Pharmacies, health insurers and their promotional-gift suppliers need a pocket pill box with four lidded compartments, one for each dose of a day. It is given away, so it must be cheap, but people will rely on it daily. Many users are older and have weak fingers. They open one compartment and tip the dose into a hand, and the other three doses must stay put.

The box lives in pockets and handbags among keys and lint, and is washed in lukewarm soapy water. Whatever touches the pills must suit food-contact rules. Users like to see from the side, without opening anything, whether a dose has been taken. The giver prints a logo on every lid. The box need be neither watertight nor child-resistant.

The maker is a plastics moulder. Its tools open straight, without side slides, and one unskilled person puts the boxes together without glue.

| Target or limit | Value |
| --- | --- |
| Yearly volume | 500,000 |
| Size shut, over everything | at most 70 x 70 x 20 mm |
| Empty mass | at most 12 g |
| Each compartment | at least 8 mL; takes a size 00 capsule (23.3 x 8.5 mm) lying flat |
| Flat print field on each lid | at least 20 x 20 mm |
| Opening angle, other lids shut | at least 90° |
| Force at the lid's edge | 4 to 12 N to open, at most 15 N to shut |
| Life | 1,500 openings of each lid |
| Thumb on a shut lid | 30 N without damage |
| Pull trying to take the box apart | 30 N |
| Pill fragments | none of 2 mm or more leaves a shut compartment |
| Handwork | at most 20 s a box |
| Cost ex works, unprinted | at most €0.25 |

# The design

**What a day in a pocket asks**

Three loads matter. A thumb presses on a shut lid with 30 N. A hand pulls with 30 N to part the box. A thumbnail opens one lid, and that must not disturb the other three. Two openings a day make 1,500 in about two years, so the hinge must bend often and cost almost nothing.

**Four pockets and four logos in 70 mm**

Four lids in a row, each with a 20 mm print field, need more than 80 mm. Two by two fits. I choose a 60 mm rounded square, 17 mm high, with the lids hinged along the middle and opened from two outer sides.

A pocket's mouth is about 26 x 26 mm, and it is 13.7 mm from floor to rim. After draft, rounded corners and bosses, about 8.9 mL remains. At the height of a lying capsule's axis the pocket is 25.6 mm long, so 23.3 mm fits.

| Choice | Alternative | Why it loses |
| --- | --- | --- |
| Two mouldings: tray, and cover with all four lids | Everything in one shot, lids hinged at the outer rim | Saves a tool and a pressing step, but puts the catches on the inner walls, where they are undercuts for a straight-pull tool |
| Living hinges | Separate lids on pins | At least five mouldings to handle, plus pins, against the cost and handwork limits |
| Polypropylene | ABS | A hinge that folds flat strains its skin by 30% or more; ABS breaks in a few folds |
| Pressed pegs | Hooks under the partition | Hooks need a slide or holes in the floor |

**A hinge that is only a thin place**

Each web is 0.3 mm thick, 27.5 mm long and 1.5 mm across. Folded through 180° and bending evenly, its radius is 1.5/π = 0.48 mm and its skin strain 0.15/0.48 = 31%. The rounded roots leave only 0.7 mm of it at full thinness, so the peak is higher, up to 0.15/(0.7/π) = 67%. Polypropylene draws and aligns at such strains. The lid and spine are 0.9 mm thick, three times the web, so the bending stays in the web. Roots of 0.4 mm radius below the web ease the change of thickness.

**Keeping the spine still**

The four hinges share a 3.2 mm wide spine, which lies on the tray's partition. If it shifts, a lid's catch loses its hold. Three pegs therefore enter bosses where the partition meets the divider and the two side walls; these are the tray's stiffest places, and the pegs locate the cover both ways.

The pegs are 2.1 mm in diameter and 6 mm long, in 2.0 mm sockets. About 5.4 mm grips. If the pressure relaxes to 6 MPa and friction is 0.25, each holds π x 2 x 5.4 x 6 x 0.25 = 51 N. A 30 N pull at the very end of the spine, levering about the middle peg, puts 30 x 30/25.3 = 36 N on the end peg. An open lid asks more: its hinge lies 2.35 mm off the pegs' line, so it pries the spine about its far edge, 1.6 mm beyond them. Pulled by its outer corner, 28 mm out, it puts 30 x 28/25.3 x 3.95/1.6 = 82 N on the end peg, if the peg's stiffness in bending is left out. That is more than the grip, so the pegs must be lengthened to about 10 mm, to grip with about 88 N each; the bosses are cored deep enough, but pressing the spine down would then take about 700 N. A 3 mm peg would grip over about 2.4 mm and hold only 23 N.

Shallow cheeks under the spine straddle the partition with 0.15 mm on each side. They stiffen the spine and close the joint.

**A catch for weak fingers**

Each lid has a tab that hangs past the rim: two 2 mm arms and a bar. The bar snaps under a 5 mm wide nub on the tray, which stands in the 6 mm window between the arms. The window also lets the tool's steel form the top of the bar without a slide.

The overlap is 0.6 mm. The lid swings on an arc, which carries the bar outward by about 0.09 mm as it rises past the nub, so 0.51 mm remains to be sprung. The nub's holding face slopes at 40° to the vertical, so an upward pull cams the bar out. I estimate 7 to 9 N to open and about 8 N to shut, the bar's lead-in being about 30°.

**Where the thumb's load goes**

The hinge should not carry the thumb. The shut lid's skirt stands on the rim, its inner edge on the divider and its hinge corner on a dam at the end of the partition. The divider is 1.2 mm wide because it seats two lids with a 0.5 mm gap between them; each gets about 0.34 mm.

**Keeping crumbs in and lint out**

A shallow rib frame under each lid enters the pocket's mouth by 0.6 mm. It clears the walls by 0.3 mm at the sides and 0.5 mm at the catch, where the lid needs room. Small crests, 0.35 mm high, stand in the 0.5 mm deep grooves at the hinge ends.

**Making half a million**

| Piece | Material | Process | What it asks of the shape |
| --- | --- | --- | --- |
| Tray | Food-contact PP, frosted, translucent | Injection moulded, straight pull, parted on the rim's edge | 0.9 mm outer walls; 2° on frosted outer faces, 0.5° on polished inner walls; bosses cored so that their walls stay near 1 mm |
| Cover | Food-contact PP, translucent white | Injection moulded flat, straight pull | Gate on the spine, so that the melt crosses each web squarely; ribs thinner than the plate |

With four cavities and a 15 s cycle, a year's trays take 500,000/4 x 15 s, or about 520 hours. Both gates sit in 0.3 mm dimples, one under the floor and one on the spine, so no stub stands proud and the lids stay clear for print. Nothing is bought in.

**Putting it together**

1. Flex the four hinges while the cover is warm, to align the web.
2. Stand the tray in a nest and start the pegs in their countersunk sockets.
3. Press the spine down with a flat pad until it lands on the partition; I expect about 400 N.
4. Click the lids shut and check that each opens alone.

**Check against the brief**

| Target | Verdict |
| --- | --- |
| Volume | Met in principle: about 520 press hours for each piece with four cavities |
| Size | Met: 60 x 62.3 x 17 mm, tabs included |
| Mass | Met: about 10 g |
| Compartment | Met: about 8.9 mL, and the capsule lies flat |
| Print field | Met: the flat is about 27.9 x 25.3 mm, with one rounded corner |
| Opening angle | Met: a lid folds back 180° onto the one behind |
| Lid forces | To be tested: 7 to 9 N to open, about 8 N to shut, estimated |
| Life | To be tested |
| Thumb, 30 N | To be tested: the lid may sink by about 1.6 mm |
| Pull, 30 N | Not met by the sum: the end peg grips with 51 N, against 36 N for a pull on the spine but 82 N for an open lid pulled by its outer corner; longer pegs are needed, then a test, as that pull also loads the web unevenly |
| Fragments | Met: beside the divider and the outer walls, the widest way past a frame is about 1 mm, at its corners; at the hinge it is wider, but leads only to grooves 0.5 mm deep |
| Food contact, washing | Served by the grade of PP; certificate and wash to be tested |
| Dose seen from the side | To be tested: pills should show dimly through the tray |
| Handwork | To be timed |
| Cost | Not costed; two mouldings, one material, no slides and no bought parts serve it |

I accept some weak spots. The peg grip depends on a 0.1 mm interference, so the socket pins must be matched to the pegs at the tool trial; those pins are slender, at seven diameters. A catch 0.2 mm off size could open with anything from 5 to 12 N, which uses up the upper limit, so the nub's steel must be corrected to the measured force before release. The skirt's flat seat on the rim is only about 0.35 mm wide. The divider reaches 1.44 mm at the floor, thicker than its neighbours, and may sink. A hard fall could spring a lid, so a drop test belongs in the trial.

design.py (build123d, millimetres) builds the pieces and their assembly, and ends with product, the parts list, where each made piece names the folder of its shop programs. Its other words: bodies: what moves as one, the first standing still; joins: how the copies of a body hold; flexible: thin and springy; stops: copies that meet at the end of a range; order: each copy with the way it comes from, and how far; show: about six seconds of the product at work; set: formed after fitting; beside: lies by the product; prop: only held or worked on; limbs: a latch, tab or flap that bends as part of its piece; yearly: how many are made in a year; spec: the ratings, loads, sizes and flows of such a product.

FILE: design.py
"""Pocket pill box: a tray of four pockets, and a cover of four lids on living hinges."""
from math import radians, sin, tan

from build123d import *


# Box
size = 60
height = 17
corner_r = 9
wall = 0.9
draft = 2  # frosted outer faces
rib_draft = 0.5  # polished inner faces
shut_off_draft = 3
play = 0.3  # beside the lids' ribs and in the spine's groove
side_room = 0.5  # beside the nubs and bosses, and between rib and wall at each catch
root_r, blend_r = 0.5, 0.2
lid_h = 2.4
rim_z = height - lid_h
dimple_d, dimple_h = 2.4, 0.3  # each gate breaks off below the surface

# Tray
body_size = 55
foot_r = 3
rim_size, rim_t, rim_edge_r = 59.5, 1.2, 0.3
partition_t, divider_t = 0.9, 1.2  # the divider is wider than the gap between the lids, and carries both
seat_z = height - wall  # the spine and the shut lids lie on the inner walls
dam_l = 12  # closes the way in at the ends of the spine
crest_w, crest_h, crest_slope = 1.2, 0.35, 30  # fills the groove under each end of a hinge

# Cover; its heights count from the top of the rim
plate_z = lid_h - wall
lid_edge_r = 1.5
lid_gap, seat_gap = 1, 0.5  # between two lids, at the top and on the divider
spine_w = 3.2
web_l, web_t, web_land = 27.5, 0.3, 1.5  # living hinge
web_recess, relief_r = 0.1, 0.4  # above and below the web
web_z = lid_h - web_recess - web_t / 2
hinge_y = (spine_w + web_land) / 2
lid_y = spine_w / 2 + web_land
rib_t, rib_depth, rib_r, rib_inset = 0.8, 0.6, 1.5, 0.6
open_angle, full_angle = 75, 180

# Lid catches: the bar of each tab snaps under a nub on the rim
tab_x, tab_w, tab_t, tab_arm = 14.5, 10, 1.1, 2
tab_y = size / 2 + rim_t * tan(radians(shut_off_draft))
tab_drop = 2.4
nub_w = tab_w - 2 * (tab_arm + side_room)
catch, catch_land, hold_angle = 0.6, 0.2, 40  # a lid opens with about 8 N
ramp_h = catch / tan(radians(hold_angle))

# Spine anchor: three pegs, pressed into bosses where the partition meets the divider and the side walls
peg_pitch, boss_d = 25.3, 3.8
socket_d, interference = 2, 0.1  # the sockets' core pins are matched to the pegs at the tool trial
peg_l, peg_lead = 6, 0.4
bore_z, pin_draft = 2, 1  # the bosses are cored down to here

# Pills
capsule_l, capsule_d = 21.7, 7.3  # size 0, without the step of its cap
tablet_l, tablet_w, tablet_h = 16, 9, 7
capsule_x, capsule_z = -5, wall + capsule_d / 2
lean = 28


def outline(side):
    """A rounded square that runs parallel to the edge of the lids."""
    return RectangleRounded(side, side, corner_r - (size - side) / 2)


def make_cross():
    """The plan of the partition, the divider and the bosses."""
    with BuildSketch() as cross:
        Rectangle(body_size, partition_t)
        Rectangle(divider_t, body_size)
        with GridLocations(peg_pitch, 0, 3, 1):
            Circle(boss_d / 2)
        fillet([v for v in cross.vertices() if abs(v.X) < peg_pitch and abs(v.Y) < boss_d], root_r)
    return cross.sketch


def make_pockets():
    """The room inside the four pockets."""
    with BuildPart() as pockets:
        with BuildSketch(Plane.XY.offset(rim_z)):
            outline(body_size - 2 * wall)
        extrude(amount=wall - rim_z, taper=draft)
        fillet(pockets.edges().group_by(Axis.Z)[0], foot_r - wall)
        with BuildSketch(Plane.XY.offset(rim_z)):
            Rectangle(body_size / 2, body_size / 2, align=Align.MIN)
            add(make_cross(), mode=Mode.SUBTRACT)
        extrude(amount=-rim_z, taper=rib_draft, mode=Mode.INTERSECT)
        fillet(pockets.edges().filter_by_position(Axis.Z, 0, rim_z - root_r), root_r)
        mirror(about=Plane.YZ)
        mirror(about=Plane.XZ)
    return pockets.part


def make_dimple(face):
    """The recess round a gate."""
    with BuildPart(face) as dimple:
        Cone(dimple_d / 2 - dimple_h, dimple_d / 2, dimple_h, align=(Align.CENTER, Align.CENTER, Align.MAX))
    return dimple.part


def make_tray():
    with BuildPart() as tray:
        # Tub and rim
        with BuildSketch(Plane.XY.offset(rim_z)):
            outline(body_size)
        extrude(amount=-rim_z, taper=draft)
        fillet(tray.edges().group_by(Axis.Z)[0], foot_r)
        with BuildPart() as rim:
            with BuildSketch(Plane.XY.offset(rim_z)):
                outline(rim_size)
            extrude(amount=-rim_t)
            fillet(rim.edges().filter_by(Axis.Z, reverse=True), rim_edge_r)
        under_rim = tray.faces().filter_by(Plane.XY).sort_by(Axis.Z)[1]
        fillet(under_rim.inner_wires()[0].edges(), root_r)
        add(make_pockets(), mode=Mode.SUBTRACT)

        # The inner walls rise above the rim, with a dam at each end of the partition and crests under the hinges
        with BuildSketch(Plane.XY.offset(rim_z)):
            add(make_cross())
            with GridLocations(body_size - wall, 0, 2, 1):
                Rectangle(wall, dam_l)
        extrude(amount=seat_z - rim_z, taper=rib_draft)
        with BuildSketch(Plane.XY.offset(seat_z)), GridLocations((body_size - wall) / 2, 2 * hinge_y, 3, 2):
            Rectangle(rib_t, crest_w)
        extrude(amount=crest_h, taper=crest_slope)

        # Blind sockets: a straight seat for the peg, and a tapered core below it
        with BuildSketch(Plane.XY.offset(seat_z - peg_l)), GridLocations(peg_pitch, 0, 3, 1):
            Circle(socket_d / 2)
        extrude(amount=bore_z + peg_l - seat_z, taper=pin_draft, mode=Mode.SUBTRACT)
        with Locations((0, 0, seat_z)), GridLocations(peg_pitch, 0, 3, 1):
            CounterSinkHole(socket_d / 2, (socket_d + interference) / 2 + blend_r, peg_l, counter_sink_angle=90)
        add(make_dimple(Plane.XY.reverse()), mode=Mode.SUBTRACT)

        # A nub for each lid
        with BuildSketch(*[Plane.YZ.offset(x) for x in (tab_x, -tab_x)]):
            root, tip, under = rim_size / 2 - rim_edge_r, tab_y + catch, rim_z - rim_t
            Polygon((root, under), (tab_y, under), (tip, under + ramp_h), (tip, under + ramp_h + catch_land),
                    (tab_y, rim_z), (root, rim_z), align=None)
            mirror(about=Plane.YZ)
        extrude(amount=nub_w / 2, both=True)
    return tray.part


def make_crown():
    """The plate and skirt that the lids and the spine share."""
    with BuildPart() as crown:
        with BuildSketch():
            outline(size)
        extrude(amount=lid_h, taper=draft)
        fillet(crown.edges().group_by(Axis.Z)[-1], lid_edge_r)
        with BuildPart(mode=Mode.SUBTRACT) as hollow:
            with BuildSketch():
                outline(size - 2 * wall)
            extrude(amount=plate_z, taper=draft)
            fillet(hollow.edges().group_by(Axis.Z)[-1], lid_edge_r - wall)
    return crown.part


def make_lid():
    """The back right lid, shut."""
    with BuildPart() as lid:
        # Plate and skirt; the bevelled inner edge lands on the divider
        add(make_crown())
        with BuildSketch(Plane.XZ.offset(-lid_y)):
            Polygon((seat_gap / 2, 0), (size, 0), (size, lid_h), (lid_gap / 2, lid_h), (seat_gap / 2, plate_z), align=None)
        extrude(amount=-size, mode=Mode.INTERSECT)

        # Rib frame, which enters the pocket's mouth
        with BuildSketch(Plane.XY.offset(plate_z)) as frame:
            with Locations((0, play - side_room)):
                outline(body_size - 2 * (wall + play))
            with Locations((divider_t / 2 + play, lid_y + rib_inset)):
                Rectangle(size, size, align=Align.MIN, mode=Mode.INTERSECT)
            fillet([v for v in frame.vertices() if min(v.X, v.Y) < corner_r], rib_r)
            offset(amount=-rib_t, mode=Mode.SUBTRACT)
        extrude(amount=-plate_z - rib_depth, taper=rib_draft)
        fillet(lid.edges(Select.LAST).group_by(Axis.Z)[-1], blend_r)

        # Tab: two arms, and the bar that the thumbnail lifts, with a lead-in of 30 degrees
        arm_offset = (tab_w - tab_arm) / 2
        with BuildSketch(*[Plane.YZ.offset(tab_x + x) for x in (arm_offset, -arm_offset)]):
            root, face = (size - wall) / 2, tab_y + tab_t
            Polygon((root, 0), (size / 2, 0), (tab_y, -rim_t), (face, -rim_t), (face, 0), (root, plate_z), align=None)
        extrude(amount=tab_arm / 2, both=True)
        with BuildSketch(Plane.YZ.offset(tab_x)) as bar:
            Polygon((tab_y, -rim_t), (tab_y, -rim_t - catch_land), (tab_y + catch, -tab_drop), (face, -tab_drop), (face, -rim_t), align=None)
            fillet(bar.vertices().group_by(Axis.Y)[0], blend_r)
        extrude(amount=tab_w / 2, both=True)
    return lid.part


def make_spine():
    with BuildPart() as spine:
        add(make_crown())
        Box(size, spine_w, lid_h, align=(Align.CENTER, Align.CENTER, Align.MIN), mode=Mode.INTERSECT)
        add(make_dimple(Plane.XY.offset(lid_h)), mode=Mode.SUBTRACT)

        # Cheeks, which straddle the partition between the bosses
        with BuildSketch(Plane.XY.offset(plate_z)), GridLocations(peg_pitch, partition_t + play + rib_t, 2, 2):
            Rectangle(peg_pitch - boss_d - 2 * side_room, rib_t)
        extrude(amount=-plate_z, taper=draft)

        # Pegs
        with BuildSketch(Plane.XY.offset(plate_z)), GridLocations(peg_pitch, 0, 3, 1):
            Circle((socket_d + interference) / 2)
        extrude(amount=-peg_l)
        fillet(spine.edges(Select.LAST).group_by(Axis.Z)[-1], blend_r)
        chamfer(spine.edges().group_by(Axis.Z)[0], peg_lead)
    return spine.part


def make_flap(lifted):
    """The back right lid on its living hinge, folded up by so many degrees."""
    hinge = Plane((lid_gap / 2, hinge_y, lid_h), x_dir=(0, 1, 0), z_dir=(1, 0, 0))
    with BuildPart() as flap:
        with BuildSketch(hinge) as section:
            with BuildLine():
                ends = Vector(-web_land / 2, web_z - lid_h), Vector(web_land / 2, web_z - lid_h).rotate(Axis.Z, lifted)
                if lifted:
                    TangentArc(*ends, tangent=(1, 0))
                else:
                    Line(*ends)
            trace(line_width=web_t)
            edge = (web_land + web_t) / 2
            with Locations((-edge, -wall / 2), Rotation(Z=lifted) * Location((edge, -wall / 2))):
                Rectangle(web_t, wall)  # the edges of spine and lid
            fillet(section.vertices().sort_by_distance((0, 0, 0))[2:4], 0.8 * web_recess)  # roots above the web
            fillet(section.vertices().sort_by_distance((0, 0, 0))[6:8], relief_r)  # roots below it
        extrude(amount=web_l, dir=hinge.z_dir)
        add(make_lid().rotate(Axis(hinge.origin, hinge.z_dir), lifted))
    return flap.part


def make_cover(lifted=open_angle):
    shut = make_flap(0)
    with BuildPart() as cover:
        add([make_spine(), shut, shut.mirror(Plane.YZ), shut.mirror(Plane.XZ), make_flap(lifted).rotate(Axis.Z, 180)])
    return cover.part


def make_capsule():
    with BuildPart() as capsule:
        with BuildSketch():
            SlotOverall(capsule_l, capsule_d)
            split(bisect_by=Plane.XZ)
        revolve(axis=Axis.X)
    return capsule.part


def make_tablet():
    with BuildPart() as tablet:
        with BuildSketch():
            SlotOverall(tablet_l, tablet_w)
        extrude(amount=tablet_h / 2, both=True)
        fillet(tablet.edges().filter_by(Axis.Z, reverse=True), 0.45 * tablet_h)
    return tablet.part


if __name__ == "__main__":
    capsule = make_capsule()
    foot = Location((capsule_x - capsule_d / sin(radians(lean)), -9, capsule_z), (0, -lean, 0))
    assembly = Compound(children=[
        Location((0, 0, 0)) * make_tray(),  # Tray-1
        Location((0, 0, rim_z)) * make_cover(),  # Cover-1
        Location((capsule_x, -15, capsule_z), (0, 0, 90)) * capsule,  # Red capsule-1
        foot * Location(((capsule_l - capsule_d) / 2, 0, 0)) * capsule,  # Red capsule-2
        Location((-30, -56, capsule_d / 2), (0, 0, 70)) * capsule,  # Tan capsule-1
        Location((-18, -55.5, tablet_h / 2), (0, 0, 94)) * make_tablet(),  # Tablet-1
    ])


def lid_limb(name, sx, sy, lifted=0):
    """A lid on its living hinge; sx and sy give its quarter. The web bends along its whole land, taken as one axis."""
    reach = size / 2 + 2 * tab_t
    xs, ys = sorted((sx * seat_gap / 4, sx * reach)), sorted((sy * hinge_y, sy * reach))
    return {"name": name, "of": "Cover-1", "box": [[xs[0], ys[0], -reach], [xs[1], ys[1], reach]],
            "at": [sx * size / 4, sy * hinge_y, height], "axis": [sy, 0, 0], "range": [-lifted, full_angle - lifted]}


# A lid folds right back, until it lies on the shut lid behind it.
lids = [lid_limb("front left lid", -1, -1, open_angle), lid_limb("front right lid", 1, -1),
        lid_limb("back left lid", -1, 1) | {"after": {"front left lid": -open_angle}}, lid_limb("back right lid", 1, 1)]
product = {
    "name": "Four-compartment pill box",
    "yearly": 500000,
    "pieces": {
        # Both are milky, translucent food-contact PP; pills show dimly through the tray's wall and not through the lids
        "Tray": {"folder": "tray", "material": "PP", "finish": "#f6f7fc frosted clear plastic"},
        # flexible: only the webs and tabs are meant to bend
        "Cover": {"folder": "cover", "material": "PP", "finish": "#f6f7fc translucent white plastic", "flexible": True, "set": True},
        "Red capsule": {"bought": "gelatine capsule, size 0", "finish": "#7a1028 plastic", "grams": 0.5, "prop": True},
        "Tan capsule": {"bought": "gelatine capsule, size 0, herbal", "finish": "#d2b496 plastic", "grams": 0.5, "prop": True},
        "Tablet": {"bought": "oblong tablet 16 x 9", "finish": "#e6eaf2 plastic", "grams": 0.9, "prop": True},
    },
    "bodies": {"box": ["Tray-1", "Cover-1"]},
    # The press fit is the three pegs in their bosses; the snap is the lids' catches.
    "joins": [["Cover-1", "Tray-1", "press"], ["Cover-1", "Tray-1", "snap"], ["Red capsule-1", "Tray-1", "rests"],
              ["Red capsule-2", "Tray-1", "rests"], ["Red capsule-2", "Red capsule-1", "rests"]],
    "limbs": lids,
    "stops": [{"joint": lid["name"], "at": lid["range"][0], "between": [lid["name"], "Tray-1"]} for lid in lids]
    + [{"joint": lid["name"], "at": lid["range"][1], "between": [lid["name"], behind["name"]]} for lid, behind in zip(lids, lids[2:] + lids[:2])],
    "beside": ["Tan capsule-1", "Tablet-1"],
    # The cover goes in flat; the pills are put in later, by the user
    "order": [{"put": ["Tray-1"]}, {"put": ["Cover-1"], "from": [0, 0, 1], "travel": 15},
              {"put": ["Red capsule-1"], "path": [[-3, 0, 14], [0, -30, 10]]},
              {"put": ["Red capsule-2"], "path": [[0, -8, 2], [0, -15, 30]]},
              {"put": ["Tan capsule-1", "Tablet-1"], "from": [0, 0, 1], "travel": 15}],
    "show": [{"move": {"front left lid": -open_angle}, "seconds": 1},
             {"move": {"front right lid": 90}, "seconds": 1},
             {"move": {"front right lid": 0}, "seconds": 0.8},
             {"move": {"back right lid": 90}, "seconds": 0.8},
             {"move": {"back right lid": 0, "back left lid": 90}, "seconds": 1},
             {"move": {"back left lid": 0}, "seconds": 0.8},
             {"move": {"front left lid": 0}, "seconds": 1}],
    "spec": {"grams": 10, "loads": [
        {"on": "Cover-1", "newtons": 30, "way": [0, 0, 1], "at": [0, 0, height]},  # a pull on the spine
        {"on": "Cover-1", "newtons": 30, "way": [0, 0, -1], "at": [size / 4, -size / 4, height]},  # a thumb on a shut lid
    ]},
}
